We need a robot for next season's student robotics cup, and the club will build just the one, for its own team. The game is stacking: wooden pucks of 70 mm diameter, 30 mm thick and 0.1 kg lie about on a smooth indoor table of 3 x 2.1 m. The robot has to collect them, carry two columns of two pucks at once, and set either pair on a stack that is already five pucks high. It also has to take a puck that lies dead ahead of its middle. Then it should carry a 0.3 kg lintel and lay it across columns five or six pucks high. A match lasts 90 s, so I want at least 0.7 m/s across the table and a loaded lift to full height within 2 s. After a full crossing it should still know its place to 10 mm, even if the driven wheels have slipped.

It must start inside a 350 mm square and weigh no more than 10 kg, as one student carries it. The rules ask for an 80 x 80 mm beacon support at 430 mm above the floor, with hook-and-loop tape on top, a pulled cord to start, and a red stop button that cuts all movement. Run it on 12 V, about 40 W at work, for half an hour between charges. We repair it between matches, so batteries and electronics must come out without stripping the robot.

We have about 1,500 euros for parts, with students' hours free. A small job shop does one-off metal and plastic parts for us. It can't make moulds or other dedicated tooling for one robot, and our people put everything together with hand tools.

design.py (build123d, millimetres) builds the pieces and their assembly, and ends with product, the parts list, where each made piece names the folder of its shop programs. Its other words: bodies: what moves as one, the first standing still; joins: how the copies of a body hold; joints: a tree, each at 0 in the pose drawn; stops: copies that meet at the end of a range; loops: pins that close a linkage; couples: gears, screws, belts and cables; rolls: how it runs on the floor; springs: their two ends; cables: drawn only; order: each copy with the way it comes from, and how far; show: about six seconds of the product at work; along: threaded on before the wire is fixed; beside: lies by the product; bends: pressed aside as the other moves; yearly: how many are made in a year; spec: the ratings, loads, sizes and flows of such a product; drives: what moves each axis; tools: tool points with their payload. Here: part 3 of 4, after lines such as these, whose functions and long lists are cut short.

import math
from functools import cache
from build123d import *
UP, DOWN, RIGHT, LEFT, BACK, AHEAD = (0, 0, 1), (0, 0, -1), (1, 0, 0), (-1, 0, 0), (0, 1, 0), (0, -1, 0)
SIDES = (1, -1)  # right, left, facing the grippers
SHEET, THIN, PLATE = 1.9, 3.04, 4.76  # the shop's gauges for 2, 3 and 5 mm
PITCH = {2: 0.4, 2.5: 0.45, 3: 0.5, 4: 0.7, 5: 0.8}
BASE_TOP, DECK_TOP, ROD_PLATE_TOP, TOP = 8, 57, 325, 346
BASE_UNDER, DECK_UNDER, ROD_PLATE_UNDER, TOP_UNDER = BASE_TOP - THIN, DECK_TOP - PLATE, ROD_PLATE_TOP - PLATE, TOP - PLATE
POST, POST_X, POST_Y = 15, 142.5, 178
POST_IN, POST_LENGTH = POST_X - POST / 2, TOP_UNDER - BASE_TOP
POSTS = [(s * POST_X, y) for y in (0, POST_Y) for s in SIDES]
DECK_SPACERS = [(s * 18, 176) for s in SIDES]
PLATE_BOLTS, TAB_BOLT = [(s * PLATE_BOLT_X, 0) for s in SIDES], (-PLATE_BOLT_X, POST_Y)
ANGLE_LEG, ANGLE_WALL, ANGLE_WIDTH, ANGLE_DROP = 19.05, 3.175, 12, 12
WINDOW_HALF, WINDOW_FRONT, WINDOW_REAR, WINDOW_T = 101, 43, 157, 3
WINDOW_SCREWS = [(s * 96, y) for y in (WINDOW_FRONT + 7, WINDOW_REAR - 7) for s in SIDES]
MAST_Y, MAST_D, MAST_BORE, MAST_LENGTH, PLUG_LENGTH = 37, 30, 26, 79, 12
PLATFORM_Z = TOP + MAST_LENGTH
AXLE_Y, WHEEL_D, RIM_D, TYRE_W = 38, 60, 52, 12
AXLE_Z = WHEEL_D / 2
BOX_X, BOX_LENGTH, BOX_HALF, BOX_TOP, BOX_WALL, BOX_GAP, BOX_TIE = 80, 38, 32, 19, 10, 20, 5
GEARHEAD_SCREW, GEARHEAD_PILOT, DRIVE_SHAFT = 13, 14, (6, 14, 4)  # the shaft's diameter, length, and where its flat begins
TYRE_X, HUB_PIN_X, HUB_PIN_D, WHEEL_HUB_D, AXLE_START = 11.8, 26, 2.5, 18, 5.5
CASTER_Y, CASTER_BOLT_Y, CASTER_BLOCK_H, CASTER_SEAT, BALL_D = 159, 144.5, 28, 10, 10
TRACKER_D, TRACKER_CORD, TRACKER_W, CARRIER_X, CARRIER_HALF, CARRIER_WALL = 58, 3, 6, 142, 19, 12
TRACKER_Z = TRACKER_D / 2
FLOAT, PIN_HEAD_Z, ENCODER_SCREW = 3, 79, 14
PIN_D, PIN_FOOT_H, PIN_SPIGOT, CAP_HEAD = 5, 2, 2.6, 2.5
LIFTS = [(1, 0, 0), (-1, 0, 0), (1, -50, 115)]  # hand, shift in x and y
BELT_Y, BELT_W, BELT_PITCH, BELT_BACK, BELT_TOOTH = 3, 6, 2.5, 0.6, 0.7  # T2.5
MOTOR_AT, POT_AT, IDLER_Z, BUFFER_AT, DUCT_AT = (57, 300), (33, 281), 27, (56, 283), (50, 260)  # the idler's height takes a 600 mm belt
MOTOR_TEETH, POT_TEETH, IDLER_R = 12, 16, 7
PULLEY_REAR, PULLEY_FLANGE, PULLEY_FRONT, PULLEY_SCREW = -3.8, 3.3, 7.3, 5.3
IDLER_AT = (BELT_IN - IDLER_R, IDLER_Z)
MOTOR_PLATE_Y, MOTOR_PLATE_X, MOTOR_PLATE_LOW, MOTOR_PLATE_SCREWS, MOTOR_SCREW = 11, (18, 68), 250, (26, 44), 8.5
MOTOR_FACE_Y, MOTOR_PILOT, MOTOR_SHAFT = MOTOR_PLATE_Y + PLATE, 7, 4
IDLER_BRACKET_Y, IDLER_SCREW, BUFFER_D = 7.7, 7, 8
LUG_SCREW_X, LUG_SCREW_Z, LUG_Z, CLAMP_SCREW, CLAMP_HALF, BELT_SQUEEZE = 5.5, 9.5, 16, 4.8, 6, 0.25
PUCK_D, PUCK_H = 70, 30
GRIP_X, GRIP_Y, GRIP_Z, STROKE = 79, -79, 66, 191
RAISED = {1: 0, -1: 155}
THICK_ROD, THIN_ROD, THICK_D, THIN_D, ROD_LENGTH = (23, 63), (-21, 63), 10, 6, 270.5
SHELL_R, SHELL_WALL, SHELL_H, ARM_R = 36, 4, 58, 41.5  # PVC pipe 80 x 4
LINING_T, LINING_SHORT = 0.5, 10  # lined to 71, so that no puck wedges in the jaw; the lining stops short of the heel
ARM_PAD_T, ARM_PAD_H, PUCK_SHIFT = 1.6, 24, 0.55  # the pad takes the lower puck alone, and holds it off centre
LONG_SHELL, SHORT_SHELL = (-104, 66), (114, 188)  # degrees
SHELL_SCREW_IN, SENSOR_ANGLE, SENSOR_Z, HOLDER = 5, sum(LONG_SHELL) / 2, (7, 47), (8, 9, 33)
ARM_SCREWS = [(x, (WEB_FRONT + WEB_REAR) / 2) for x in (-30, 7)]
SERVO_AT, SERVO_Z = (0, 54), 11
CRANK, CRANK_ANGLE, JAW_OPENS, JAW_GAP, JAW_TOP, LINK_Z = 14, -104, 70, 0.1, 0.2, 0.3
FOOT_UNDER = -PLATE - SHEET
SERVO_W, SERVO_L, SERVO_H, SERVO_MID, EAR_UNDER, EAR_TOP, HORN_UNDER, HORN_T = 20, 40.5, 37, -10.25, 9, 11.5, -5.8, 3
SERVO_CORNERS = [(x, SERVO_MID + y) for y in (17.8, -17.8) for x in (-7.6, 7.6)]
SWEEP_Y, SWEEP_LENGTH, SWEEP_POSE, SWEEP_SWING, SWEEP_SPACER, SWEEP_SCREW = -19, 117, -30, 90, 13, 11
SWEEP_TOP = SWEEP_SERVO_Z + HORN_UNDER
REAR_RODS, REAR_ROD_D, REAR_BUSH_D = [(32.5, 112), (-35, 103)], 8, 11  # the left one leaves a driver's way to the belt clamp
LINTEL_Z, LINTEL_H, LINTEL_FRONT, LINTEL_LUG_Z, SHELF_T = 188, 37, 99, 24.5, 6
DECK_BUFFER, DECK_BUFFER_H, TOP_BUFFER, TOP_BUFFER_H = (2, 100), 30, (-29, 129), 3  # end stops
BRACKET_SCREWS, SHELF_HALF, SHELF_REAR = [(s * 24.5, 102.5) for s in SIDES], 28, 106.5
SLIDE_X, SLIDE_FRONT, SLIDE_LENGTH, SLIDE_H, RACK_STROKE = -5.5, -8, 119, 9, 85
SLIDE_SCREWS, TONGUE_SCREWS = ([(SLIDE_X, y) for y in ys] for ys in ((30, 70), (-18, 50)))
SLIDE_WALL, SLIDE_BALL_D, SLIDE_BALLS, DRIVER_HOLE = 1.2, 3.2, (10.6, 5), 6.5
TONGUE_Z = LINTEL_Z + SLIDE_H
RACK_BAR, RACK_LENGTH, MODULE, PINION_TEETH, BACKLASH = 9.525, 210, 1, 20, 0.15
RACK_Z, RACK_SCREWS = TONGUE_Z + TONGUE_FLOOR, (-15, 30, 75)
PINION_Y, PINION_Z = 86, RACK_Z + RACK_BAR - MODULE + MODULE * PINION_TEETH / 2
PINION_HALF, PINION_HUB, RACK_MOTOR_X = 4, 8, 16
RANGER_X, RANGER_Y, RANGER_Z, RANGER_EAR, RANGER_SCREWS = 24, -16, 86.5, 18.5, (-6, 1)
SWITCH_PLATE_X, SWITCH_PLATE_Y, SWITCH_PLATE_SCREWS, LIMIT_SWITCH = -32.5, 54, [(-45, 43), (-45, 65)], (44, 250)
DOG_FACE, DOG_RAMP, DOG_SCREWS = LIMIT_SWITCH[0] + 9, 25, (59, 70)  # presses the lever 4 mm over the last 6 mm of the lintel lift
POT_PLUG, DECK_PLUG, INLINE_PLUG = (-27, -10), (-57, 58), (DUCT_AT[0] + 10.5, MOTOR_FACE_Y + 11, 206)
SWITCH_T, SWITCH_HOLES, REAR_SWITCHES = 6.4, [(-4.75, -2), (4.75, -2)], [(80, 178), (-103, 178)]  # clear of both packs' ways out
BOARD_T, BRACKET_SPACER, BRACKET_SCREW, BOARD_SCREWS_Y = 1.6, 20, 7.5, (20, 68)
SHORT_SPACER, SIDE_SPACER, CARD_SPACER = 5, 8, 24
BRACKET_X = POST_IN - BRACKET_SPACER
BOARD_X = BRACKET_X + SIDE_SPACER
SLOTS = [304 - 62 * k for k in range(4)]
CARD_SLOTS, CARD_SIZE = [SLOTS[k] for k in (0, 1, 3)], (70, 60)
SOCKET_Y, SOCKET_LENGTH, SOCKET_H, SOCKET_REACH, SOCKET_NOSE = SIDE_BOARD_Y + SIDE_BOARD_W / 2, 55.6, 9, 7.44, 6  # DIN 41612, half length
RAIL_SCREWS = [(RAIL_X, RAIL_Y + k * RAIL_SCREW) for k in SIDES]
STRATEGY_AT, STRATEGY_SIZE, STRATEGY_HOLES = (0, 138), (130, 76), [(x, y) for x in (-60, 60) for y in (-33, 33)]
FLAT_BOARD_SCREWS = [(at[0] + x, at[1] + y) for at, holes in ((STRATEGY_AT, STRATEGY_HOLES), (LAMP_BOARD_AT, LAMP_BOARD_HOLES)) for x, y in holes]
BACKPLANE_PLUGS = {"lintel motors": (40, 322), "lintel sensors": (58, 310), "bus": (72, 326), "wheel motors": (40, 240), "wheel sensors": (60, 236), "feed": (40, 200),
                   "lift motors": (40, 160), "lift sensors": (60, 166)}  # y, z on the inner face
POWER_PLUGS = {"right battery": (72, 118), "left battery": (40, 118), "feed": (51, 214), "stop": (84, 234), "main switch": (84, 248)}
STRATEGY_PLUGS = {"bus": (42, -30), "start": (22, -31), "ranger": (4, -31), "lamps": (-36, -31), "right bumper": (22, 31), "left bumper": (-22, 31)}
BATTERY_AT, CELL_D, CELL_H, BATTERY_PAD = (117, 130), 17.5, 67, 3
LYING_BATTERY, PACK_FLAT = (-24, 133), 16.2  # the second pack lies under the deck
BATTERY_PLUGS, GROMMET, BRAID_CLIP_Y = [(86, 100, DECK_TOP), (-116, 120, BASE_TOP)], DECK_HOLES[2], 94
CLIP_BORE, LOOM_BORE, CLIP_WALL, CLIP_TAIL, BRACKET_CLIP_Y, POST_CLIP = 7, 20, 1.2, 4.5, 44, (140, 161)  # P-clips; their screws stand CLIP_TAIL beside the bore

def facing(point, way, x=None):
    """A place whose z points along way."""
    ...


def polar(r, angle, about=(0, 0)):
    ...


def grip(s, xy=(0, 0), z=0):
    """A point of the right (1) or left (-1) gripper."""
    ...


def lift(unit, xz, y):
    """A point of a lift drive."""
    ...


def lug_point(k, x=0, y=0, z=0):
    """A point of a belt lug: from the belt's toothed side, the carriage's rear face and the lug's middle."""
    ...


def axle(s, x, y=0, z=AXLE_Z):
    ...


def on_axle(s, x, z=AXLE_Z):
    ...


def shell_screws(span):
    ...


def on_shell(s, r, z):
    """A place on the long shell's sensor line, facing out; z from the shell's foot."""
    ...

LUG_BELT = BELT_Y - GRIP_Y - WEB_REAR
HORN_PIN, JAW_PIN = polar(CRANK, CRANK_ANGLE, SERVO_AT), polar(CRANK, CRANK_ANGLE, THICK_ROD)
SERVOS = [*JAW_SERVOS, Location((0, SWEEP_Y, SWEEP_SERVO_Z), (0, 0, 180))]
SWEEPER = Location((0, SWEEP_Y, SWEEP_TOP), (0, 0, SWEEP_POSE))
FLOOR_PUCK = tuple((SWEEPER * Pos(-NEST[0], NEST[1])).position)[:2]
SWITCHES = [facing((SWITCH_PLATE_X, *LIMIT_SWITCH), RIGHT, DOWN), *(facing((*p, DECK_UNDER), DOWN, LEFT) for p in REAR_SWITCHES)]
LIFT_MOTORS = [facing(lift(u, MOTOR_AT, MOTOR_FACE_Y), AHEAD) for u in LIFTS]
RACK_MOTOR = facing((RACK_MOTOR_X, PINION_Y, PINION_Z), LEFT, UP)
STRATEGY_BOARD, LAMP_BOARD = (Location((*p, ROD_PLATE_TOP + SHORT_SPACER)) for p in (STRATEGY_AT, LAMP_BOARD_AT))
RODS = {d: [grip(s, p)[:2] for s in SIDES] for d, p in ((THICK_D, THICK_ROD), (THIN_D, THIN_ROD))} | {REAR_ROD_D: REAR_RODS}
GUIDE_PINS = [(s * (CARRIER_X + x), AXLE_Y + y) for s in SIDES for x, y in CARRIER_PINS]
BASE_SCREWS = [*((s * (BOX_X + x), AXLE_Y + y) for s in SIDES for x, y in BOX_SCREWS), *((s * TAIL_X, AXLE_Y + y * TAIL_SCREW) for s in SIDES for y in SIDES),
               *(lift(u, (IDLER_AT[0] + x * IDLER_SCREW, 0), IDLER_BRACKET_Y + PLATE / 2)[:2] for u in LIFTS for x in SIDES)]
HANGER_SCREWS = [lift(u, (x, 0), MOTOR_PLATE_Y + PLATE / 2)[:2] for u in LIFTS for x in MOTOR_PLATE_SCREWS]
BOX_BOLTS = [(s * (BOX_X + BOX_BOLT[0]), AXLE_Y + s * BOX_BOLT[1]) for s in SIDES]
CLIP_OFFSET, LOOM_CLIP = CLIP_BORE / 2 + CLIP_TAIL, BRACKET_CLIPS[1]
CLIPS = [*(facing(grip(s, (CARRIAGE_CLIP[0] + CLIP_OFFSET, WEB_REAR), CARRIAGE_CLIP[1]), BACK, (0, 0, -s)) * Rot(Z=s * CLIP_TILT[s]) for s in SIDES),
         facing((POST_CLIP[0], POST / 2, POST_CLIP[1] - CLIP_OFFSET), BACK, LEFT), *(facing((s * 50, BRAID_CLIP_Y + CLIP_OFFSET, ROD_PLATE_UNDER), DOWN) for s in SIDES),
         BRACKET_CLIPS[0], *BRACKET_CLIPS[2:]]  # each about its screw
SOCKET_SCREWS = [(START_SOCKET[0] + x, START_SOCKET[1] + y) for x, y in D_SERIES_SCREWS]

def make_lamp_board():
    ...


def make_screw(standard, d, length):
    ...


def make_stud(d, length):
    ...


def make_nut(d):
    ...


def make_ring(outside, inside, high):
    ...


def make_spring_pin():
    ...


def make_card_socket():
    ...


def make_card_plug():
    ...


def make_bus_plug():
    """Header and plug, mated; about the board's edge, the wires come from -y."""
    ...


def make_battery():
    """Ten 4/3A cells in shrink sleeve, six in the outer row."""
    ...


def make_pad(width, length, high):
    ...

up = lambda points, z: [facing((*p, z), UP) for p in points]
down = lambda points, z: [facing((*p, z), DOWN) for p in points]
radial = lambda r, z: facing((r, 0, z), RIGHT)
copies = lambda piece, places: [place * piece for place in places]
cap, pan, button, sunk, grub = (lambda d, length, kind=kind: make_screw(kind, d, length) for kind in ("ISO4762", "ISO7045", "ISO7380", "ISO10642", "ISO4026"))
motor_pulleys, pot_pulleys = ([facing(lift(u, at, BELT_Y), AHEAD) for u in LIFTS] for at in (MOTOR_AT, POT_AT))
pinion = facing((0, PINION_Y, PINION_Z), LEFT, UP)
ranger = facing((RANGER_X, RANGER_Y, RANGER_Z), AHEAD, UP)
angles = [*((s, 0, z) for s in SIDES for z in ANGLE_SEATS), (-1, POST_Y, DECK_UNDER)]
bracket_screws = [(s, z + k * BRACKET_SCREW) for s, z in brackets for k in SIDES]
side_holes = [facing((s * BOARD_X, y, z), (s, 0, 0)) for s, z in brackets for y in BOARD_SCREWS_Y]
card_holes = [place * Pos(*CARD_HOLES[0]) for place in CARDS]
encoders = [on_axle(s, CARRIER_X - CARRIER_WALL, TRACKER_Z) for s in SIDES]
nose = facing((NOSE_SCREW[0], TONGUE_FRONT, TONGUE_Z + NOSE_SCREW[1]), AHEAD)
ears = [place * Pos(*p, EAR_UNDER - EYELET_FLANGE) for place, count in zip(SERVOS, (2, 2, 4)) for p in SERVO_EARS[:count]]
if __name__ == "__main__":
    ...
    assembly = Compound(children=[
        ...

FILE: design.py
        STRATEGY_BOARD * Pos(STRATEGY_PLUGS["bus"][0], -STRATEGY_SIZE[1] / 2, BOARD_T) * make_bus_plug(),  # Bus plug-1
        LAMP_BOARD * make_lamp_board(),  # Lamp board-1
        *copies(make_card_socket(), [facing((BOARD_X + BOARD_T, SOCKET_Y, z), RIGHT, BACK) for z in SLOTS]),  # Card socket
        *copies(make_card_plug(), [facing((BOARD_X + BOARD_T, SOCKET_Y, z), RIGHT, BACK) for z in CARD_SLOTS]),  # Card plug
        *copies(make_ring(6, 3.2, SIDE_SPACER), [place * Pos(0, 0, -SIDE_SPACER) for place in side_holes]),  # Side spacer
        *copies(make_ring(6, 3.2, CARD_SPACER), [place * Pos(0, 0, -CARD_SPACER) for place in card_holes]),  # Card spacer
        *copies(make_ring(6, 3.2, SHORT_SPACER), up(FLAT_BOARD_SCREWS, ROD_PLATE_TOP)),  # Short spacer
        *copies(make_pad(24, 90, BATTERY_PAD), up([(BATTERY_AT[0], BATTERY_AT[1] - 2), (LYING_BATTERY[0] - CELL_H / 2, LYING_BATTERY[1] - 2)], BASE_TOP)),  # Battery pad
        *copies(make_battery(), [Location((*BATTERY_AT, BASE_TOP + BATTERY_PAD)), facing((*LYING_BATTERY, BASE_TOP + BATTERY_PAD + PACK_FLAT), LEFT, UP)]),  # Battery
        *copies(button(5, 16), down(POSTS, BASE_UNDER)),  # Post foot screw
        *copies(make_screw("ISO2009", 5, 16), up(POSTS, TOP)),  # Post top screw
        *copies(button(4, 12), down(DECK_SPACERS, BASE_UNDER)),  # Spacer screw
        *copies(button(3, 10), down(BASE_SCREWS, BASE_UNDER)),  # Base screw
        *copies(make_ring(7, 3.2, 0.5), down(GUIDE_PINS, BASE_UNDER)),  # Pin washer
        *copies(button(3, 10), down(GUIDE_PINS, BASE_UNDER - 0.5)),  # Pin screw
        *copies(sunk(3, 40), up(GUIDE_PINS, PIN_HEAD_Z + CAP_HEAD)),  # Cap screw
        *copies(make_stud(4, 60), down(BOX_BOLTS, BASE_UNDER - 3.4)),  # Box stud
        *copies(make_nut(4), [*up(BOX_BOLTS, AXLE_Z + BOX_TOP), *down(BOX_BOLTS, BASE_UNDER)]),  # Box nut
        *copies(button(4, 45), down([(s * POST_X, CASTER_BOLT_Y) for s in SIDES], BASE_UNDER)),  # Caster bolt
        *copies(make_nut(4), up([(s * POST_X, CASTER_BOLT_Y) for s in SIDES], BASE_TOP + CASTER_BLOCK_H)),  # Caster bolt nut
        *copies(make_nut(5), up([(s * POST_X, CASTER_Y) for s in SIDES], BASE_TOP + CASTER_BLOCK_H)),  # Caster nut
        *copies(make_screw("ISO1207", 4, 12), up([*DECK_SPACERS, *PLATE_BOLTS, TAB_BOLT], DECK_TOP)),  # Deck screw
        *copies(button(4, 12), down([*RODS[THICK_D], *REAR_RODS], DECK_UNDER)),  # Rod screw
        *copies(button(3, 12), down([*RODS[THIN_D], *RAIL_SCREWS, DECK_PLUG], DECK_UNDER)),  # Under deck screw
        *copies(sunk(3, 10), up([*HANGER_SCREWS, POT_PLUG, *RAIL_SCREWS], ROD_PLATE_TOP)),  # Rod plate screw
        *copies(make_screw("ISO4017", 4, 12), up(PLATE_BOLTS, ROD_PLATE_TOP)),  # Plate bolt
        *copies(make_nut(4), [*down(PLATE_BOLTS, ROD_PLATE_UNDER - ANGLE_WALL), *down([*PLATE_BOLTS, TAB_BOLT], DECK_UNDER - ANGLE_WALL)]),  # Plate nut
        *copies(button(3, 10), [facing((s * (POST_IN - ANGLE_WALL), y, z - ANGLE_DROP), (-s, 0, 0)) for s, y, z in angles]),  # Angle screw
        *copies(sunk(3, 30), [facing((s * (BRACKET_X - THIN), 0, z), (-s, 0, 0)) for s, z in bracket_screws]),  # Bracket screw
        *copies(sunk(3, 8), up(WINDOW_SCREWS, TOP + WINDOW_T)),  # Window screw
        *copies(sunk(3, 8), up(SOCKET_SCREWS, ROD_PLATE_TOP + 2.2)),  # Socket screw
        facing((0, MAST_Y, TOP_UNDER), DOWN) * button(4, 16),  # Mast screw-1
        Location((0, MAST_Y, PLATFORM_Z + THIN)) * sunk(4, 12),  # Platform screw-1

        *copies(cap(3, 12), [on_axle(s, BOX_X + BOX_WALL - 3.5) * Pos(0, k * GEARHEAD_SCREW) for s in SIDES for k in SIDES]),  # Gearhead screw
        *copies(make_spring_pin(), [on_axle(s, BOX_X) * radial(0, HUB_PIN_X) for s in SIDES]),  # Wheel pin
        *copies(pan(2, 6), [place * facing((0, k * ENCODER_SCREW, -2), DOWN) for place in encoders for k in SIDES]),  # Encoder screw
        *copies(button(3, 10), [place * Pos(0, k * MOTOR_SCREW, wall) for place, wall in (*((m, PLATE) for m in LIFT_MOTORS), (RACK_MOTOR, 6)) for k in SIDES]),  # Motor screw
        *copies(grub(2, 5), [*(place * radial(6.5, PULLEY_SCREW) for place in motor_pulleys), *(place * radial(8.175, PULLEY_SCREW) for place in pot_pulleys), pinion * radial(6.5, 2 - PINION_HUB)]),  # Pulley set screw
        *copies(make_nut(4), [facing(lift(u, IDLER_AT, IDLER_BRACKET_Y + PLATE), BACK) for u in LIFTS]),  # Idler nut
        *copies(pan(5, 12), [facing(lift(u, DUCT_AT, MOTOR_PLATE_Y), AHEAD) for u in LIFTS[:2]]),  # Duct screw
        *copies(make_nut(5), [facing(lift(u, DUCT_AT, MOTOR_FACE_Y + 1.5), BACK) for u in LIFTS[:2]]),  # Duct nut
        *copies(cap(2.5, 8), [facing(lug_point(k, LUG_SCREW_X, 3, z * LUG_SCREW_Z), BACK) for k in range(3) for z in SIDES]),  # Lug screw
        *copies(cap(2, 8), [facing(lug_point(k, -THIN, LUG_BELT + y * CLAMP_SCREW), (-u[0], 0, 0)) for k, u in enumerate(LIFTS) for y in SIDES]),  # Clamp screw
        *copies(button(2.5, 12), [facing(grip(s, p, FOOT_UNDER), DOWN) for s in SIDES for p in ARM_SCREWS]),  # Arm screw
        *copies(cap(2.5, 10), [place * Rot(180, 0, 0) for place in ears[:4]]),  # Servo screw
        *copies(cap(2.5, 20), [place * Rot(180, 0, 0) for place in ears[4:]]),  # Sweeper servo screw
        *copies(pan(2, 8), [place * Pos(*p, SERVO_H - 0.8) for place in SERVOS for p in SERVO_CORNERS]),  # Servo case screw
        *copies(button(3, 6), [place * facing((0, 0, HORN_UNDER), DOWN) for place in SERVOS]),  # Horn screw
        *copies(pan(2.5, 6), [SWEEPER * Pos(k * SWEEP_SCREW, 0, HORN_T) for k in SIDES]),  # Sweeper screw
        *copies(pan(2, 14), [facing(grip(s, p, z), UP) for s in SIDES for span, z in ((LONG_SHELL, JAW_TOP), (SHORT_SHELL, 0)) for p in shell_screws(span)]),  # Shell screw
        *copies(pan(2, 12), [on_shell(s, SHELL_R + SHELL_WALL + HOLDER[0], sum(SENSOR_Z) / 2) for s in SIDES]),  # Holder screw
        *copies(button(3, 12), down(BRACKET_SCREWS, LINTEL_Z - SHELF_T)),  # Shelf screw
        *copies(button(3, 6), up(SLIDE_SCREWS, LINTEL_Z + SLIDE_WALL)),  # Slide screw
        *copies(button(3, 4), down(TONGUE_SCREWS, TONGUE_Z - SLIDE_WALL)),  # Tongue screw
        *copies(sunk(3, 6), down([(0, y) for y in RACK_SCREWS], TONGUE_Z)),  # Rack screw
        nose * Pos(0, 0, 4) * cap(3, 10),  # Nose screw-1
        *copies(button(3, 6), [*up([(RANGER_X, y) for y in RANGER_SCREWS], DECK_TOP + SHEET), *down(SWITCH_PLATE_SCREWS, ROD_PLATE_UNDER - SHEET)]),  # Sheet screw
        *copies(button(3, 8), [ranger * Pos(k * RANGER_EAR, 0, 1.5) for k in SIDES]),  # Ranger screw
        *copies(make_nut(3), [ranger * facing((k * RANGER_EAR, 0, -SHEET), DOWN) for k in SIDES]),  # Ranger nut
        *copies(button(3, 8), [facing((-SHELF_HALF - THIN, y, LINTEL_Z - SHELF_T / 2), LEFT) for y in DOG_SCREWS]),  # Dog screw
        *copies(pan(2, 10), [place * Pos(*p, SWITCH_T) for place in SWITCHES for p in SWITCH_HOLES]),  # Switch screw
        *copies(make_nut(2), [SWITCHES[0] * facing((*p, -SHEET), DOWN) for p in SWITCH_HOLES]),  # Switch nut
        *copies(button(3, 14), [place * Pos(0, 0, BOARD_T) for place in side_holes]),  # Side board screw
        *copies(button(3, 12), up(FLAT_BOARD_SCREWS, ROD_PLATE_TOP + SHORT_SPACER + BOARD_T)),  # Board screw
        *copies(button(3, 30), [place * Pos(0, 0, BOARD_T) for place in card_holes]),  # Card screw
        *copies(button(3, 6), [place * Pos(0, 0, CLIP_WALL) for place in (*CLIPS, LOOM_CLIP)]),  # Clip screw
    ])


# ---------------------------------------------------------------- the product
def made(name, material, finish=None, **more):
    return {name: {"folder": name.lower().replace(" ", "_"), "material": material, "finish": finish or material, **more}}


def bought(names, what, finish=None, material=None, grams=None, **more):
    told = {"finish": finish, "material": material, "grams": grams}
    return {name: {"bought": what, **{k: v for k, v in told.items() if v}, **more} for name in names.split(", ")}


def thread(d, start, way, length, male=False, pitch=None):
    return {"male": male, "d": d, "pitch": pitch or PITCH[d], "from": list(start), "to": [a + length * b for a, b in zip(start, way)]}


def named(piece, *numbers):
    return [f"{piece}-{n}" for n in numbers or (1,)]


def share(piece, unit, each):
    """The copies of a piece that belong to the unit-th of several like units."""
    return named(piece, *range(each * (unit - 1) + 1, each * unit + 1))


def nth(n, pieces):
    return [f"{piece}-{n}" for piece in pieces.split(", ")]


def put(what, way=None, travel=40):
    return {"put": what, **({"from": list(way), "travel": travel} if way else {})}


def aside(name, steps, way, travel):
    """Built on the bench, then put in as one."""
    return [{"group": name, "steps": steps}, put(["@" + name], way, travel)]


ALU, BENT, ACETAL, STEEL = "aluminium 6061-T6", "aluminium 5052-H32", "acetal (POM)", "stainless steel 303"
OILED = "sintered bronze"  # oil-impregnated bar, so that the lifts never run dry
DRIVE_MOTOR = "geared DC motor 32 mm, planetary 19:1, 12 V 20 W, 250 rpm, with encoder and suppression capacitors"
LIFT_MOTOR = "geared DC motor 25 mm, 20:1, 12 V 6 W, 300 rpm, with suppression capacitors"
RACK_DRIVE = "geared DC motor 25 mm, 47:1, 12 V 4 W, 100 rpm, with encoder and suppression capacitors"
SERVO = "standard servo, metal gears, 6 V, 0.94 N m, 180 degrees, with potentiometer"
POT, KIT_ENCODER = "ten-turn potentiometer 22 mm, 10 k", "kit encoder 22 mm, 1024 lines, 5 V"
WHEEL_BEARING = "flanged ball bearing F688-2RS, 8 x 16 x 5"
BALL_CASTER, BALL_SLIDE = "ball caster 10 mm with M5 stud", "ball-bearing drawer slide 27 mm, cut to length for 85 mm travel"
MICROSWITCH, TOGGLE = "lever microswitch 20 x 10, 1 A", "miniature toggle switch with long capped lever, 5 A at 28 V"
MOTOR_THREADS = [thread(3, (0, k * MOTOR_SCREW, 0), DOWN, 7) for k in SIDES]

pieces = {}
for name in ("Base plate", "Deck", "Rod plate", "Top plate", "Right post", "Left post", "Rear post", "Post bracket", "Card rail", "Deck spacer", "Bracket spacer", "Board bracket", "Mast",
             "Mast plug", "Platform", "Wheel box", "Measuring wheel", "Motor plate", "Idler bracket", "Belt lug", "Clamp plate", "Right carriage", "Left carriage", "Right arm", "Left arm",
             "Foot plate", "Right jaw", "Left jaw", "Jaw link", "Sweeper", "Lintel carriage", "Rack bracket", "Switch dog", "Tongue"):
    pieces |= made(name, ALU, "aluminium")
for name in ("Drive axle", "Measuring axle", "Guide pin", "Spring cap", "Jaw hub"):
    pieces |= made(name, STEEL, "stainless steel")
for name in ("Motor pulley", "Pot pulley", "Idler"):
    pieces |= made(name, ACETAL, "white plastic")
for name in ("Backplane", "Axis card", "Power board", "Strategy board", "Lamp board"):
    pieces |= made(name, "FR4", "#1c6b35 plastic")
for entry in (
    made("Window", "PC", "clear"), made("Sensor holder", "acrylic", "#d5dde6 plastic"),
    made("Drive wheel", ALU, "black anodised aluminium"), made("Tail support", ACETAL, "black plastic"), made("Wheel carrier", ACETAL, "#8d9094 plastic"), made("Steady bush", ACETAL, "#c4c6c8 plastic"),
    made("Tyre", "rubber NR", "black rubber"), made("Bush buffer", "rubber NR", "black rubber"), made("Wheel spring", "spring steel", "steel"),
    made("Nose", "PVC", "white plastic"), made("Caster block", "PVC", "#4b4e54 plastic"), made("Jaw shell", "PVC", "#6b6e73 plastic"), made("Arm shell", "PVC", "#6b6e73 plastic"),
    made("Guide bush", OILED, "bronze"), made("Rear steady bush", OILED, "bronze"), bought("Rear bush", "linear ball bush LM8LUU, 8 x 15 x 45, sealed", "steel", "steel", 31),
    made("Rack", "steel C45", "blackened steel"), made("Pinion", "brass C360", "brass"),
    made("Ranger bracket", BENT, "aluminium"), made("Switch plate", BENT, "aluminium"),
    bought("Puck", "contest puck 70 x 30, painted beech", "#5a9a32 paint", "beech", 85, prop=True),
    bought("Beacon pad", "self-adhesive hook-and-loop tape 72 x 72", "white fabric", "fabric", 3),
    bought("Right jaw lining, Left jaw lining", f"self-adhesive rubber sheet {LINING_T} mm, cut to size", "#4d4b48 rubber", "rubber"),
    bought("Arm pad", f"self-adhesive rubber sheet {ARM_PAD_T} mm, cut to size", "#4d4b48 rubber", "rubber"),
    bought("Main switch", TOGGLE, "nickel", "brass", 5, threads=[thread(6.35, (0, 0, 0), UP, 9, True, 0.635)]), bought("Main switch cap", TOGGLE, "white plastic", "PVC", 0.2),
    bought("Main switch nut", "panel nut 1/4-40", "nickel", "brass", 0.3, threads=[thread(6.35, (0, 0, 0), UP, 1.6, False, 0.635)]),
    bought("Bus plug", "lying header MC 1,5/4-G-3,81 with its keyed plug, 8 A", "#3f9a55 plastic", "PA6", 4), bought("Eyelet", "flanged brass servo eyelet 4.2 x 2.4 for M2.5", "brass", "brass"),
    bought("Loom clip", f"nylon P-clip {LOOM_BORE} mm for M3", "black plastic", "PA6"), bought("Edge guard", "self-adhesive PVC edge trim for 5 mm plate, cut to length", "black plastic", "PVC"),
    bought("Nose sensor", "flat reflective optical sensor, 5 V", "#4a4c50 plastic", "PC", 0.2), bought("Wheel pin", "spring pin 2.5 x 18, ISO 8752", "blackened steel", "spring steel"),
    bought("Cable clip", f"nylon P-clip {CLIP_BORE} mm for M3", "white plastic", "PA6"), bought("Grommet", "rubber grommet for a 12 mm hole in 5 mm plate", "black rubber", "rubber"),
    bought("Battery plug", "keyed two-pole battery plug and socket, 30 A, on adhesive tape", "black plastic", "PA6", 7),
    bought("Edge tape", "PVC adhesive tape 19 mm", "#1d6b4f plastic", "PVC", 3),
    bought("Stop button", "emergency stop button head, 22 mm, twist release", "#d8452e plastic", "PA6", 20, threads=[thread(22, (0, 0, 0), DOWN, 16, True, 1)]),
    bought("Stop contact", "stop button ring nut with contact block, normally closed, 6 A", "black plastic", "PA6", 25, threads=[thread(22, (0, 0, 0), DOWN, 11.5, False, 1)]),
    bought("Start socket", "D-series 6.35 mm jack socket with switch", "nickel", "zinc", 28),
    bought("Drive motor", DRIVE_MOTOR, "blackened steel", "steel", 270, threads=[thread(3, (0, k * GEARHEAD_SCREW, 0), DOWN, 7) for k in SIDES]),
    bought("Drive motor shaft", DRIVE_MOTOR, "steel", "steel", 6),
    bought("Lift motor", LIFT_MOTOR, "steel", "steel", 88, threads=MOTOR_THREADS), bought("Lift motor shaft", LIFT_MOTOR, "steel", "steel", 3),
    bought("Rack motor", RACK_DRIVE, "#b9bab6 paint", "steel", 98, threads=MOTOR_THREADS), bought("Rack motor shaft", RACK_DRIVE, "steel", "steel", 3),
    bought("Potentiometer", POT, "#1f4fb4 plastic", "PBT-GF30", 15, threads=[thread(9.525, (0, 0, 0), UP, 8, True, 0.794)]), bought("Potentiometer shaft", POT, "steel", "steel", 6),
    bought("Potentiometer nut", "panel nut 3/8-32", "nickel", "brass", 1.5, threads=[thread(9.525, (0, 0, 0), UP, 2.3, False, 0.794)]),
    bought("Servo", SERVO, "black plastic", "PA6", 50, threads=[thread(2, (*p, SERVO_H - 0.8), DOWN, 9.2) for p in SERVO_CORNERS]),
    bought("Servo shaft", SERVO, "brass", "brass", 3, threads=[thread(3, (0, 0, HORN_UNDER + 1), UP, 7)]),
    bought("Jaw horn", "aluminium servo arm, 25-tooth spline", "aluminium", "aluminium", 2, threads=[thread(3, (CRANK, 0, HORN_UNDER), UP, HORN_T)]),
    bought("Sweeper horn", "servo disc 30 mm, 25-tooth spline", "black plastic", "PA6-GF30", 3),
    bought("Wheel bearing outer ring", WHEEL_BEARING, "steel", "steel", 3.2), bought("Wheel bearing inner ring", WHEEL_BEARING, "steel", "steel", 1.2),
    bought("Measuring bearing outer ring, Measuring bearing inner ring", "BEARING 624"),
    bought("Caster", BALL_CASTER, "steel", "steel", 16, threads=[thread(5, (0, 0, BASE_TOP + CASTER_SEAT - BALL_D / 2), UP, 25, True)]), bought("Caster ball", BALL_CASTER, "steel", "steel", 4),
    bought("Glide", "self-adhesive domed nylon glide 15 x 4", "white plastic", "PA6", 1), bought("Measuring tyre", "ORING 50x3"),
    bought("Encoder", KIT_ENCODER, "black plastic", "PC", 7), bought("Code wheel", KIT_ENCODER, "aluminium", "aluminium", 1),
    *(bought(name, f"hardened and ground shaft {d} h6 x {ROD_LENGTH}, one end tapped M{m}", "chrome", "steel", threads=[thread(m, (0, 0, 0), UP, 10)])
      for name, d, m in (("Thick rod", THICK_D, 4), ("Thin rod", THIN_D, 3), ("Rear rod", REAR_ROD_D, 4))),
    bought("Belt", "toothed belt T2.5 x 6 x 600, 2.5 mm pitch, polyurethane with steel cords", "#77735f rubber", "rubber", 6),
    bought("Idler pin", "shoulder screw 6 x 9.2, M4", "steel", "steel", threads=[thread(4, (0, 0, 0), DOWN, 9, True)]),
    bought("Horn pin, Jaw pin", "low-head shoulder screw 4 x 5.2, M3, thread lock", "steel", "steel", threads=[thread(3, (0, 0, 0), DOWN, 3, True)]),
    bought("Lift buffer", "rubber buffer 8 x 7 with M3 stud", "#8a8986 rubber", "rubber", 1, threads=[thread(3, (0, 0, 0), DOWN, 4.5, True)]),
    bought("Deck buffer", "rubber buffer 15 x 30 with M4 stud", "black rubber", "rubber", 8, threads=[thread(4, (0, 0, 0), DOWN, 4.5, True)]),
    bought("Top buffer", "self-adhesive rubber buffer 8 x 3", "black rubber", "rubber", 0.2),
    bought("Cable duct", "flexible finger duct 20 x 150", "#d9dadb plastic", "PP", 7),
    bought("Slide rail, Slide runner", BALL_SLIDE, "zinc steel", "steel"),
    bought("Rangefinder", "infrared rangefinder GP2D12, 5 V, with plug", "black plastic", "ABS", 4), bought("Ranger plug", "infrared rangefinder GP2D12, 5 V, with plug", "white plastic", "PA6", 0.5),
    bought("Puck sensor", "reflective optical sensor, 5 V", "black plastic", "PC", 0.7),
    bought("Microswitch", MICROSWITCH, "black plastic", "PBT-GF30", 2), bought("Switch lever", MICROSWITCH, "steel", "stainless spring steel 301", 0.2, flexible=True),
    bought("Terminal block", "three-way terminal block, 10 A, with M3 foot", "#e8862a plastic", "PA6", 4, threads=[thread(3, (0, 0, 0), UP, 8)]),
    bought("Inline plug", "two-pole wire-to-wire plug, 5 A", "white plastic", "PA6", 2),
    bought("Card socket", "DIN 41612 B/2 socket, right angle, 32 ways, 2 A a way", "#cfcdc2 plastic", "PBT-GF30", 8),
    bought("Card plug", "DIN 41612 B/2 plug, right angle, 32 ways, 2 A a way", "#cfcdc2 plastic", "PBT-GF30", 7),
    *(bought(name, f"nylon spacer {d} x {length} for M3", "white plastic", "PA6")
      for name, d, length in (("Side spacer", 6, SIDE_SPACER), ("Card spacer", 6, CARD_SPACER), ("Short spacer", 6, SHORT_SPACER))),
    bought("Hex spacer", f"hexagon spacer 7 x {BRACKET_SPACER} for M3, aluminium", "aluminium", "aluminium"),
    bought("Servo spacer", f"nylon spacer 6 x {SWEEP_SPACER} for M2.5", "black plastic", "PA6"),
    bought("Battery", "NiMH battery pack 12 V 3.8 Ah, ten 4/3A cells, with 15 A resettable fuse", "white plastic", "PVC", 550), bought("Battery pad", "self-adhesive hook-and-loop pad 24 x 90, both halves", "black fabric", "fabric", 2),
    bought("Post top screw", "slotted countersunk screw M5 x 16, ISO 2009", "zinc steel", "steel", threads=[thread(5, (0, 0, -2.7), DOWN, 13.3, True)]),
    bought("Deck screw", "slotted cheese head screw M4 x 12, ISO 1207", "zinc steel", "steel", threads=[thread(4, (0, 0, 0), DOWN, 12, True)]),
    bought("Post foot screw", "ISO7380 M5x16"), bought("Spacer screw, Rod screw", "ISO7380 M4x12"), bought("Mast screw", "ISO7380 M4x16"),
    bought("Base screw, Angle screw, Motor screw, Pin screw", "ISO7380 M3x10"), bought("Pin washer", "ISO7089 M3"), bought("Cap screw", "ISO10642 M3x40"), bought("Under deck screw, Shelf screw, Board screw", "ISO7380 M3x12"),
    bought("Horn screw, Slide screw, Sheet screw, Clip screw", "ISO7380 M3x6"), bought("Tongue screw", "ISO7380 M3x4"), bought("Ranger screw, Dog screw", "ISO7380 M3x8"), bought("Side board screw", "ISO7380 M3x14"), bought("Card screw", "ISO7380 M3x30"), bought("Caster bolt", "ISO7380 M4x45"),
    bought("Box stud", "ROD M4x60", "zinc steel"), bought("Box nut, Caster bolt nut, Plate nut, Idler nut", "ISO4032 M4"), bought("Caster nut, Duct nut", "ISO4032 M5"), bought("Plate bolt", "ISO4017 M4x12"),
    bought("Rod plate screw", "ISO10642 M3x10"), bought("Bracket screw", "ISO10642 M3x30"), bought("Window screw, Socket screw", "ISO10642 M3x8"), bought("Rack screw", "ISO10642 M3x6"),
    bought("Platform screw", "ISO10642 M4x12"), bought("Gearhead screw", "ISO4762 M3x12"), bought("Nose screw", "ISO4762 M3x10"), bought("Sweeper servo screw", "ISO4762 M2.5x20"),
    bought("Pulley set screw", "ISO4026 M2x5"), bought("Duct screw", "ISO7045 M5x12"), bought("Sweeper screw", "ISO7045 M2.5x6"),
    bought("Lug screw", "ISO4762 M2.5x8"), bought("Arm screw", "ISO7380 M2.5x12"), bought("Servo screw", "ISO4762 M2.5x10"), bought("Clamp screw", "ISO4762 M2x8"),
    bought("Encoder screw", "ISO7045 M2x6"), bought("Servo case screw", "ISO7045 M2x8"), bought("Switch screw", "ISO7045 M2x10"), bought("Holder screw", "ISO7045 M2x12"),
    bought("Shell screw", "ISO7045 M2x14"), bought("Ranger nut", "ISO4032 M3"), bought("Switch nut", "ISO4032 M2"),
):
    pieces |= entry
for piece in pieces.values():
    if piece.get("bought", "").startswith("ISO"):
        piece["finish"] = "zinc steel"

bodies, joints, joins, stops, loops, couples, springs, drives = {"frame": ["Base plate-1"]}, [], [], [], [], [], [], []


def joint(name, kind, on, members, at, axis, span=None, **more):
    """A body and the joint that carries it share their name."""
    bodies[name] = members
    joints.append({"name": name, "type": kind, "on": on, "moves": name, "at": list(at), "axis": list(axis), **({"range": list(span)} if span else {}), **more})


def drive(name, by, rated, peak, speed):
    drives.append({"joint": name, "by": by, "rated": rated, "peak": peak, "speed": speed, "brake": False})


# On a round metal seat, "glue" is retaining compound.
HANDS = [(1, 1, "right"), (2, -1, "left")]
for n, s, hand in HANDS:
    Hand = hand.capitalize()
    joint(f"{hand} wheel", "hinge", "frame", nth(n, "Drive wheel, Tyre, Drive axle, Drive motor shaft, Wheel pin") + share("Wheel bearing inner ring", n, 2), axle(s, BOX_X + TYRE_X + TYRE_W / 2), RIGHT)
    drive(f"{hand} wheel", nth(n, "Drive motor, Drive motor shaft"), 0.5, 1.0, 1500)  # the controller brakes and reverses at 1 m/s2, under the 1.3 at which the casters lift
    joint(f"{hand} caster", "hinge", "frame", nth(n, "Caster ball"), (s * POST_X, CASTER_Y, BALL_D / 2), RIGHT)  # the ball rolls any way
    joint(f"{hand} float", "slide", "frame", nth(n, "Wheel carrier, Encoder") + share("Measuring bearing outer ring", n, 2) + share("Encoder screw", n, 2),
          (*GUIDE_PINS[2 * n - 2], TRACKER_Z), UP, (-FLOAT, FLOAT), holds_by="load", lifted=True)
    joint(f"{hand} measuring wheel", "hinge", f"{hand} float", nth(n, "Measuring wheel, Measuring tyre, Measuring axle, Code wheel") + share("Measuring bearing inner ring", n, 2), axle(s, CARRIER_X, 0, TRACKER_Z), RIGHT)
    stops += [{"joint": f"{hand} float", "at": FLOAT, "between": [f"Wheel carrier-{n}", f"Spring cap-{2 * n}"]},
              {"joint": f"{hand} float", "at": -FLOAT, "between": [f"Wheel carrier-{n}", f"Guide pin-{2 * n}"]}]
    springs += [{"copy": f"Wheel spring-{k + 1}", "from": ["frame", [*GUIDE_PINS[k], PIN_HEAD_Z]], "to": [f"{hand} float", [*GUIDE_PINS[k], TRACKER_Z + CARRIER_HALF]]} for k in (2 * n - 2, 2 * n - 1)]
    held = named("Puck", *((1, 2) if s > 0 else (3,)))
    joint(f"{hand} lift", "slide", "frame", [f"{Hand} carriage-1", f"{Hand} arm-1", *nth(n, "Arm shell, Arm pad, Foot plate, Guide bush, Bush buffer, Steady bush, Servo, Belt lug, Clamp plate, Cable clip, Clip screw"), *held, *share("Shell screw", 2 * n, 2),
          *share("Servo case screw", n, 4), *(c for piece in ("Arm screw", "Eyelet", "Servo screw", "Lug screw", "Clamp screw") for c in share(piece, n, 2))], grip(s, THICK_ROD), UP, (-RAISED[s], STROKE - RAISED[s]), after={"sweeper": -SWEEP_POSE})
    stops += [{"joint": f"{hand} lift", "at": -RAISED[s], "between": [f"Bush buffer-{n}", "Deck-1"]}, {"joint": f"{hand} lift", "at": STROKE - RAISED[s], "between": nth(n, "Clamp plate, Lift buffer")}]
    joint(f"{hand} jaw", "hinge", f"{hand} lift", [f"{Hand} jaw-1", f"{Hand} jaw lining-1", *nth(n, "Jaw shell, Jaw hub, Jaw pin, Sensor holder, Holder screw"), *share("Puck sensor", n, 2), *share("Shell screw", 2 * n - 1, 2)],
          grip(s, THICK_ROD), (0, 0, s), (0, JAW_OPENS))
    joint(f"{hand} horn", "hinge", f"{hand} lift", nth(n, "Jaw horn, Servo shaft, Horn screw, Horn pin"), grip(s, SERVO_AT, SERVO_Z), (0, 0, s))
    joint(f"{hand} link", "hinge", f"{hand} horn", nth(n, "Jaw link"), grip(s, HORN_PIN, LINK_Z), (0, 0, s))
    loops.append({"between": [f"{hand} link", f"{hand} jaw"], "at": list(grip(s, JAW_PIN, LINK_Z)), "axis": [0, 0, 1]})
    drive(f"{hand} jaw", nth(n, "Servo, Servo shaft"), 0.4, 0.94, 300)
    joins += [[*nth(n, a), *nth(n, b), how] for a, b, how in (
        ("Tyre", "Drive wheel", "glue"), ("Measuring wheel", "Measuring axle", "glue"), ("Bush buffer", "Foot plate", "glue"), ("Wheel pin", "Drive wheel", "press"), ("Arm pad", "Arm shell", "glue"),
        ("Code wheel", "Measuring axle", "glue"),
        ("Jaw horn", "Servo shaft", "press"),  # a 25-tooth spline under the horn screw
        ("Battery", "Battery pad", "glue"))]  # to the pad's upper half, which peels off the lower one by hand
    joins += [[f"Steady bush-{n}", f"{Hand} carriage-1", "press"], [f"Jaw hub-{n}", f"{Hand} jaw-1", "glue"],
              [f"{Hand} jaw lining-1", f"Jaw shell-{n}", "glue"], [f"Edge guard-{n}", "Deck-1", "glue"],
              ["Rear bush-1" if s > 0 else "Rear steady bush-1", "Lintel carriage-1", "glue"], [f"Mast plug-{n}", "Mast-1", "press"], [f"Glide-{n}", "Base plate-1", "glue"], [f"Battery pad-{n}", "Base plate-1", "glue"]]
    joins += [[c, f"{seat}-{n}", how] for piece, seat, how in (
        ("Wheel bearing outer ring", "Wheel box", "glue"), ("Measuring bearing outer ring", "Wheel carrier", "press"), ("Measuring bearing inner ring", "Measuring axle", "glue"),
        ("Puck sensor", "Jaw shell", "glue")) for c in share(piece, n, 2)]

# Sweeper and grippers share their room: the controller swings it only under raised grippers, and lowers these only with it centred or parked across the front
joint("sweeper", "hinge", "frame", ["Sweeper-1", "Sweeper horn-1", *nth(3, "Servo shaft, Horn screw"), *share("Sweeper screw", 1, 2)], (0, SWEEP_Y, SWEEP_TOP), UP, (-SWEEP_SWING - SWEEP_POSE, SWEEP_SWING - SWEEP_POSE), after={"right lift": 2 * PUCK_H})
joint("floor puck", "slide", "frame", ["Puck-4"], (*FLOOR_PUCK, 0), LEFT, (0, 150), loose=True)  # it only lies on the floor
drive("sweeper", nth(3, "Servo, Servo shaft"), 0.4, 0.94, 300)
LINTEL_RANGE = (DECK_TOP + DECK_BUFFER_H - LINTEL_Z + SHELF_T, MOTOR_PLATE_LOW - TOP_BUFFER_H - LINTEL_H - LINTEL_Z)
joint("lintel lift", "slide", "frame", [*nth(1, "Lintel carriage, Rear bush, Rear steady bush, Rack bracket, Switch dog, Slide rail, Rack motor, Top buffer"), *nth(3, "Belt lug, Clamp plate"), *share("Lug screw", 3, 2), *share("Clamp screw", 3, 2),
      *share("Motor screw", 4, 2), *(c for piece in ("Shelf screw", "Slide screw", "Dog screw") for c in share(piece, 1, 2))], (*REAR_RODS[0], LINTEL_Z), UP, LINTEL_RANGE)
joint("rack slide", "slide", "lintel lift", [*nth(1, "Tongue, Rack, Nose, Nose screw, Nose sensor, Slide runner"), *share("Tongue screw", 1, 2), *share("Rack screw", 1, 3)], (SLIDE_X, 10, LINTEL_Z + SLIDE_BALLS[1]), AHEAD, (0, RACK_STROKE))
joint("pinion", "hinge", "lintel lift", ["Pinion-1", "Rack motor shaft-1", "Pulley set screw-7"], (0, PINION_Y, PINION_Z), LEFT)
couples.append({"follows": "pinion", "drive": "rack slide", "ratio": 360 / (math.pi * MODULE * PINION_TEETH), "between": ["Pinion-1", "Rack-1"]})
drive("rack slide", nth(1, "Rack motor, Rack motor shaft"), 15, 27, 100)  # the peak is that of the bridge's 0.9 A limit; it finds its zero slowly against the slide's rear stop
stops += [{"joint": "lintel lift", "at": LINTEL_RANGE[0], "between": nth(1, "Rack bracket, Deck buffer")}, {"joint": "lintel lift", "at": LINTEL_RANGE[1], "between": ["Top buffer-1", "Motor plate-3"]},
          *({"joint": "rack slide", "at": at, "between": nth(1, "Slide runner, Slide rail")} for at in (0, RACK_STROKE))]
for n, (unit, which) in enumerate(zip(LIFTS, ("right", "left", "lintel")), 1):
    axis = (0, -unit[0], 0)
    joint(f"{which} motor pulley", "hinge", "frame", nth(n, "Motor pulley, Lift motor shaft, Pulley set screw"), lift(unit, MOTOR_AT, BELT_Y), axis)
    joint(f"{which} pot pulley", "hinge", "frame", [*nth(n, "Pot pulley, Potentiometer shaft"), f"Pulley set screw-{n + 3}"], lift(unit, POT_AT, BELT_Y), axis)
    joint(f"{which} idler", "hinge", "frame", nth(n, "Idler"), lift(unit, IDLER_AT, BELT_Y), axis)
    # The lug is clamped to the belt's straight run: 30 mm a turn of the motor pulley
    couples += [{"follows": f"{which} motor pulley", "drive": f"{which} lift", "ratio": 360 / (MOTOR_TEETH * BELT_PITCH), "between": nth(n, "Motor pulley, Belt lug"), "belt": f"Belt-{n}"},
                *({"follows": f"{which} {wheel.lower()}", "drive": f"{which} motor pulley", "between": nth(n, f"{wheel}, Motor pulley"), "belt": f"Belt-{n}"} for wheel in ("Pot pulley", "Idler"))]
    drive(f"{which} lift", nth(n, "Lift motor, Lift motor shaft"), 22, 25, 150)  # the peak is that of the bridge's 0.9 A limit; the belt's 4.2 teeth in mesh bear 22.6 N for good
joins += [["Beacon pad-1", "Platform-1", "glue"], ["Edge tape-1", "Platform-1", "glue"], ["Top buffer-1", "Lintel carriage-1", "glue"], ["Battery plug-1", "Deck-1", "glue"],
          ["Battery plug-2", "Base plate-1", "glue"], ["Nose sensor-1", "Nose-1", "glue"], ["Bus plug-1", "Strategy board-1", "solder"],
          ["Sweeper horn-1", "Servo shaft-3", "press"],  # a 25-tooth spline under the horn screw
          *([c, "Backplane-1", "solder"] for c in share("Card socket", 1, 4)), *([*nth(n, "Card plug, Axis card"), "solder"] for n in (1, 2, 3))]

# Order of assembly. Set screws, nuts and screws in metal take medium thread lock, the window's screws none.
order = [put(["Base plate-1"]), put(share("Glide", 1, 2), DOWN), put([*share("Battery pad", 1, 2), "Battery plug-2", *share("Guide pin", 1, 4)], UP),
         put(share("Pin washer", 1, 4), DOWN), put(share("Pin screw", 1, 4), DOWN)]
for n, s, hand in HANDS:
    out, inward = (s, 0, 0), (-s, 0, 0)
    rings = lambda kind, k: nth(2 * n - 2 + k, f"{kind} bearing outer ring, {kind} bearing inner ring")
    order += aside(f"{hand} drive", [
        put(nth(n, "Wheel box")), *({"put": rings("Wheel", k), "path": [[6 * way, 0, 0], [0, 0, 40]]} for k, way in ((1, s), (2, -s))),
        *aside(f"{hand} tyre", [put(nth(n, "Drive wheel")), put(nth(n, "Tyre"), out)], UP, 60), put(nth(n, "Drive axle"), out), put(nth(n, "Wheel pin"), BACK),
        put(nth(n, "Drive motor, Drive motor shaft"), inward), put(share("Gearhead screw", n, 2), out, 50), put(nth(n, "Tail support"), inward)], UP, 70)
    order += aside(f"{hand} measuring unit", [
        put(nth(n, "Wheel carrier")), put(rings("Measuring", 1), inward), put(rings("Measuring", 2), inward), put(nth(n, "Measuring axle"), out), put(nth(n, "Measuring wheel"), out),
        put(nth(n, "Measuring tyre"), out), put(nth(n, "Encoder, Code wheel"), inward), put(share("Encoder screw", n, 2), inward)], UP, 70)
    order += [put(share("Wheel spring", n, 2), UP), put(share("Spring cap", n, 2), UP), put(share("Cap screw", n, 2), UP, 50)]
    order += aside(f"{hand} caster", [put(nth(n, "Caster block")), put(nth(n, "Caster, Caster ball"), DOWN, 50), put(nth(n, "Caster nut"), UP)], UP, 50)
order += [put(share("Caster bolt", 1, 2) + share("Box stud", 1, 2), DOWN, 70), put(share("Caster bolt nut", 1, 2) + share("Box nut", 1, 2), UP), put(share("Box nut", 2, 2), DOWN)]
for n in (1, 2, 3):
    order += aside(f"idler {n}", [put(nth(n, "Idler bracket")), put(nth(n, "Idler"), AHEAD), put(nth(n, "Idler pin"), AHEAD), put(nth(n, "Idler nut"), BACK)], UP, 60)
order += [put(share("Base screw", 1, len(BASE_SCREWS)), DOWN), put(share("Deck spacer", 1, 2), UP), put(share("Spacer screw", 1, 2), DOWN)]


def clip(n, way):
    return [put(nth(n, "Cable clip"), way), put(nth(n, "Clip screw"), way)]


def servo(n):  # it comes with its case screws fitted
    return [put(nth(n, "Servo, Servo shaft")), put(share("Servo case screw", n, 4), UP), put(share("Eyelet", n, 2) if n < 3 else share("Eyelet", 2, 4), DOWN)]


order += aside("deck", [
    put(["Deck-1"]), put([*share("Thick rod", 1, 2), *share("Thin rod", 1, 2), *share("Rear rod", 1, 2), "Card rail-1", "Deck buffer-1", "Terminal block-2", "Battery plug-1", "Grommet-1"], UP),
    put(["Edge guard-1"], RIGHT), put(["Edge guard-2"], LEFT),
    put(share("Rod screw", 1, 4) + share("Under deck screw", 1, 5), DOWN), put(share("Servo spacer", 1, 4), DOWN), *aside("sweeper servo", servo(3), DOWN, 50), put(share("Sweeper servo screw", 1, 4), DOWN),
    *aside("sweeper", [put(["Sweeper-1"]), put(["Sweeper horn-1"], UP), put(share("Sweeper screw", 1, 2), UP)], DOWN, 20), put(["Horn screw-3"], DOWN),
    put(["Ranger bracket-1"], UP), put(share("Sheet screw", 1, 2), UP), put(nth(1, "Rangefinder, Ranger plug"), AHEAD), put(share("Ranger screw", 1, 2), AHEAD), put(share("Ranger nut", 1, 2), BACK, 10),
    *(put(nth(n, "Microswitch, Switch lever"), DOWN) for n in (2, 3)), put(named("Switch screw", 3, 4, 5, 6), DOWN)], UP, 90)
order.append(put(share("Deck screw", 1, 2), UP))
for n, s, hand in HANDS:
    Hand, out, inward = hand.capitalize(), (s, 0, 0), (-s, 0, 0)
    angle = lambda k: [put(nth(k, "Post bracket"), inward, 25), put(nth(k, "Angle screw"), inward, 25)]
    order += aside(f"{hand} post", [put([f"{Hand} post-1"]), *angle(2 * n), *(clip(3, BACK) if s > 0 else [])], out, 60)
    order += [put([f"Deck screw-{2 + n}"], UP, 20), put([f"Plate nut-{2 + n}"], DOWN, 6), *angle(2 * n - 1)]
    clips = [*clip(6, inward), put(["Loom clip-1"], inward), put([f"Clip screw-{len(CLIPS) + 1}"], inward)] if s > 0 else [*clip(7, inward), *clip(8, inward)]
    order += [put([*share("Hex spacer", n, 2), *share("Bracket spacer", n, 2)], inward, 25), put(share("Board bracket", n, 2), BACK, 100), put(share("Bracket screw", n, 4), inward), *clips]
    sensor_way = (s * polar(1, SENSOR_ANGLE)[0], polar(1, SENSOR_ANGLE)[1], 0)
    order += aside(f"{hand} gripper", [
        put([f"{Hand} carriage-1"]), put(nth(n, "Steady bush"), DOWN), *aside(f"{hand} servo", servo(n), AHEAD, 60), put(share("Servo screw", n, 2), DOWN),
        put(nth(n, "Jaw horn"), DOWN), put(nth(n, "Horn screw"), DOWN), put(nth(n, "Jaw link"), DOWN), put(nth(n, "Horn pin"), DOWN),
        *aside(f"{hand} arm", [put([f"{Hand} arm-1"]), put(nth(n, "Arm shell"), DOWN), put(nth(n, "Arm pad"), sensor_way), put(share("Shell screw", 2 * n, 2), UP)], DOWN, 30),
        *aside(f"{hand} jaw", [put([f"{Hand} jaw-1"]), put(nth(n, "Jaw hub"), UP), put(nth(n, "Jaw shell"), DOWN), put(share("Shell screw", 2 * n - 1, 2), UP), put(share("Puck sensor", n, 2), sensor_way),
                               put(nth(n, "Sensor holder"), sensor_way), put(nth(n, "Holder screw"), sensor_way), put([f"{Hand} jaw lining-1"], [-v for v in sensor_way])], DOWN, 110),
        put(nth(n, "Guide bush"), DOWN, 50), put(nth(n, "Foot plate"), DOWN, 70), put(share("Arm screw", n, 2), DOWN), put(nth(n, "Bush buffer"), DOWN), put(nth(n, "Jaw pin"), UP, 15),
        put(nth(n, "Belt lug"), BACK), put(share("Lug screw", n, 2), BACK), *clip(n, BACK)], UP, 340)
order += [put(named("Post foot screw", 1, 2), DOWN)]
order += aside("lintel carriage", [
    put(["Rack bracket-1"]), put(nth(1, "Rack motor, Rack motor shaft"), RIGHT), put(share("Motor screw", 4, 2), LEFT), put(["Pinion-1"], LEFT), put(["Pulley set screw-7"], UP),
    put(nth(1, "Slide rail, Slide runner"), LEFT), put(share("Slide screw", 1, 2), UP),
    *aside("tongue", [put(["Tongue-1"]), put(["Rack-1"], UP), put(share("Rack screw", 1, 3), DOWN), put(["Nose-1"], AHEAD), put(nth(1, "Nose screw, Nose sensor"), AHEAD)], LEFT, 50), put(share("Tongue screw", 1, 2), DOWN),
    *aside("lintel block", [put(["Lintel carriage-1"]), put(nth(1, "Rear bush, Rear steady bush"), UP, 50), put(["Top buffer-1"], UP), put(["Belt lug-3"], BACK), put(share("Lug screw", 3, 2), BACK)], BACK, 100),
    put(share("Shelf screw", 1, 2), DOWN), put(["Switch dog-1"], LEFT), put(share("Dog screw", 1, 2), LEFT)], UP, 160)
hung = [put(["Rod plate-1"]), put(["Switch plate-1"], DOWN), put(named("Sheet screw", 3, 4), DOWN), put(nth(1, "Microswitch, Switch lever"), RIGHT), put(share("Switch screw", 1, 2), RIGHT),
        put(share("Switch nut", 1, 2), LEFT), *clip(4, DOWN), *clip(5, DOWN), put(["Start socket-1"], UP), put(share("Socket screw", 1, 2), UP),
        put(nth(1, "Main switch, Main switch cap"), DOWN), put(["Main switch nut-1"], UP)]
for n in (1, 2, 3):
    steps = [put(nth(n, "Motor plate")), put(nth(n, "Lift motor, Lift motor shaft"), BACK), put(share("Motor screw", n, 2), AHEAD), put(nth(n, "Potentiometer, Potentiometer shaft"), BACK),
             put(nth(n, "Potentiometer nut"), AHEAD), put(nth(n, "Motor pulley, Pot pulley"), AHEAD), put(named("Pulley set screw", n, n + 3), RIGHT, 8)]
    if n < 3:
        steps += [put(nth(n, "Lift buffer"), AHEAD), put(nth(n, "Cable duct"), BACK), put(nth(n, "Duct screw"), AHEAD), put(nth(n, "Duct nut"), BACK)]
    if n == 1:
        steps.append(put(["Inline plug-1"], RIGHT))
    hung += aside(f"lift drive {n}", steps, DOWN, 80)

order += aside("rod plate", [*hung, put(["Terminal block-1"], AHEAD), put(share("Rod plate screw", 1, 7), UP)], UP, 220)
order += [put([*named("Rod plate screw", 8, 9), *share("Plate bolt", 1, 2)], UP), put(share("Plate nut", 1, 2), DOWN, 6)]
# The endless belts are slipped over the wheels' free ends with the idlers raised in their slots, tensioned, and only then clamped.
order.append({"put": share("Belt", 1, 3), "in_place": "wound"})
from_inside, from_front, from_rear = [[-12, 0, 0]], [[22, 0, 0], [0, -130, 0]], [[-1.5, 0, 0], [0, 90, 0]]
for n, plate_way, screw_way in ((1, from_inside, from_inside), (2, from_front, from_front), (3, from_rear, from_inside)):
    order += [{"put": nth(n, "Clamp plate"), "path": plate_way}, {"put": share("Clamp screw", n, 2), "path": screw_way}]
order += [put(share("Side spacer", 1, 4), RIGHT, 10), {"group": "backplane", "steps": [put(["Backplane-1"]), put(share("Card socket", 1, 4), RIGHT)]},
          {"put": ["@backplane"], "path": [[6, 0, 0], [0, 10, 0], [40, 0, 0]]}, put(share("Side board screw", 1, 4), RIGHT),
          put(share("Side spacer", 2, 4), LEFT, 10), put(["Power board-1"], LEFT), put(share("Side board screw", 2, 4), LEFT), put(share("Card spacer", 1, 3), RIGHT)]
for n in (1, 2, 3):
    order += [{"group": f"card {n}", "steps": [put(nth(n, "Axis card")), put(nth(n, "Card plug"), RIGHT)]}, {"put": [f"@card {n}"], "path": [[0, 6, 0], [50, 0, 0]]}]
order += [put(share("Card screw", 1, 3), RIGHT), put(share("Short spacer", 1, 6), UP), put(nth(1, "Strategy board, Lamp board"), UP), put(["Bus plug-1"], UP), put(share("Board screw", 1, 6), UP),
          put(["Rear post-1"], BACK), *aside("left rear post", [put(["Rear post-2"]), put(["Post bracket-5"], RIGHT), put(["Angle screw-5"], RIGHT)], BACK, 40),
          put(named("Post foot screw", 3, 4), DOWN), put(["Deck screw-5"], UP), put(["Plate nut-5"], DOWN, 6)]
order += aside("top", [
    put(["Top plate-1"]), *aside("mast", [put(["Mast-1"]), put(["Mast plug-1"], DOWN), put(["Mast plug-2"], UP), put(["Platform-1"], UP), put(["Platform screw-1"], UP), put(["Beacon pad-1"], UP),
                                          {"put": ["Edge tape-1"], "in_place": "wound"}], UP, 20),
    put(["Mast screw-1"], DOWN), put(["Window-1"], UP, 20), put(share("Window screw", 1, 4), UP), put(["Stop button-1"], UP), put(["Stop contact-1"], DOWN)], UP, 60)
order += [put(share("Post top screw", 1, 4), UP), {"put": share("Battery", 1, 2), "path": [[0, 0, 5], [0, 130, 0]]}, put(["Puck-2"], DOWN, 70), put(["Puck-1"], DOWN), put(["Puck-3"], DOWN), put(["Puck-4"], LEFT, 60)]

# Supply rails
#   Source: two 12 V NiMH packs, 3.8 Ah each, joined through 10 A fuses and diodes on the power board; each has a plug at the robot's side, where the charger goes on
#   12 V logic: through a 1.1 A resettable fuse and the main switch; 0.4 A to the 5 V regulators of the cards and the strategy board. With the switch off the packs give nothing
#   Stop circuit: the main switch, a 0.3 A resettable fuse, the button's closed contact and a self-holding relay, which only the reset button on the power board pulls in again
#   12 V drives: charged through 10 ohms, then switched by a 30 A relay; 5 A at work, 15 A with everything stalled; by the feed cable and the backplane to six H-bridges,
#     limited to 3.5 A for a wheel and 0.9 A for a lift or the rack. Each card reads this rail, and after a stop keeps its drives off until the strategy board starts them
#   6 V servos: a 3 A converter for each, behind the 30 A relay; by the feed cable and the backplane
# Card 1 (top): lintel lift motor, its potentiometer and limit switch; rack motor, its encoder and the nose sensor; sweeper servo
# Card 2: both drive motors, their encoders and the measuring wheels' encoders
# Card 3 (bottom): both gripper lift motors and potentiometers; jaw servos and puck sensors, through the braided sleeves
# Strategy board: start socket, rangefinder, rear switches, lamp board; CAN bus to the backplane
# The loop from a moving carriage to the next cable clip hangs free in a room of its own, with 30 mm to spare at the stroke's ends; its points stand with the frame
RED, BLACK, GREY, GREEN, BRAID = "#b3231c rubber", "black rubber", "#7d7f82 rubber", "#2f7d32 rubber", "#a9a4ab fabric"
MOTOR_TAIL, POT_TAIL, HEADER_H = MOTOR_FACE_Y + 52, MOTOR_FACE_Y + 19, 11
cables = []


def cable(d, finish, *points):
    """Through points (x, y, z), each with its body first unless that is the frame."""
    stations = [(p[0], Vector(*p[1:])) if isinstance(p[0], str) else ("frame", Vector(*p)) for p in points]
    legs = [(b - a).normalized() for (_, a), (_, b) in zip(stations, stations[1:])]
    ways = [legs[0], *((a + b).normalized() for a, b in zip(legs, legs[1:])), legs[-1]]
    cables.append({"d": d, "finish": finish, "through": [[body, list(p), [round(v, 3) for v in way]] for (body, p), way in zip(stations, ways)]})


def into(s, plug, shift=0, reach=HEADER_H):
    """The last two points of a cable that ends in a plug of the backplane (1) or the power board (-1)."""
    y, z = (BACKPLANE_PLUGS if s > 0 else POWER_PLUGS)[plug]
    return [(s * (BOARD_X - x), y, z + shift) for x in (reach + 10, reach)]


def clipped(n, aside=0, out=0, way=1, body=()):
    """Straight through a cable clip, or through the loom clip (0), so far off its middle."""
    place, inside = (CLIPS[n - 1], CLIP_BORE) if n else (LOOM_CLIP, LOOM_BORE)
    return [(*body, *(place * Pos(way * x, inside / 2 + CLIP_TAIL + aside, inside / 2 + CLIP_WALL + out)).position) for x in (-6, 6)]


def loom(aside, out):
    """Gathered behind the right lift's loop, and up through the loom clip."""
    (x, y, z), upper = clipped(0, aside, out)
    return [(x - 8, y + 2, z - 22), (x, y, z), upper]


def onto(plug, shift=0):
    x, y = (a + b for a, b in zip(STRATEGY_AT, STRATEGY_PLUGS[plug]))
    return [(x + shift, y - 7, 339), (x + shift, y, ROD_PLATE_TOP + SHORT_SPACER + BOARD_T)]


def pack_plug(n, end, k):
    x, y, z = BATTERY_PLUGS[n]
    return x + 3 * k, y + 12 * end, z + 4
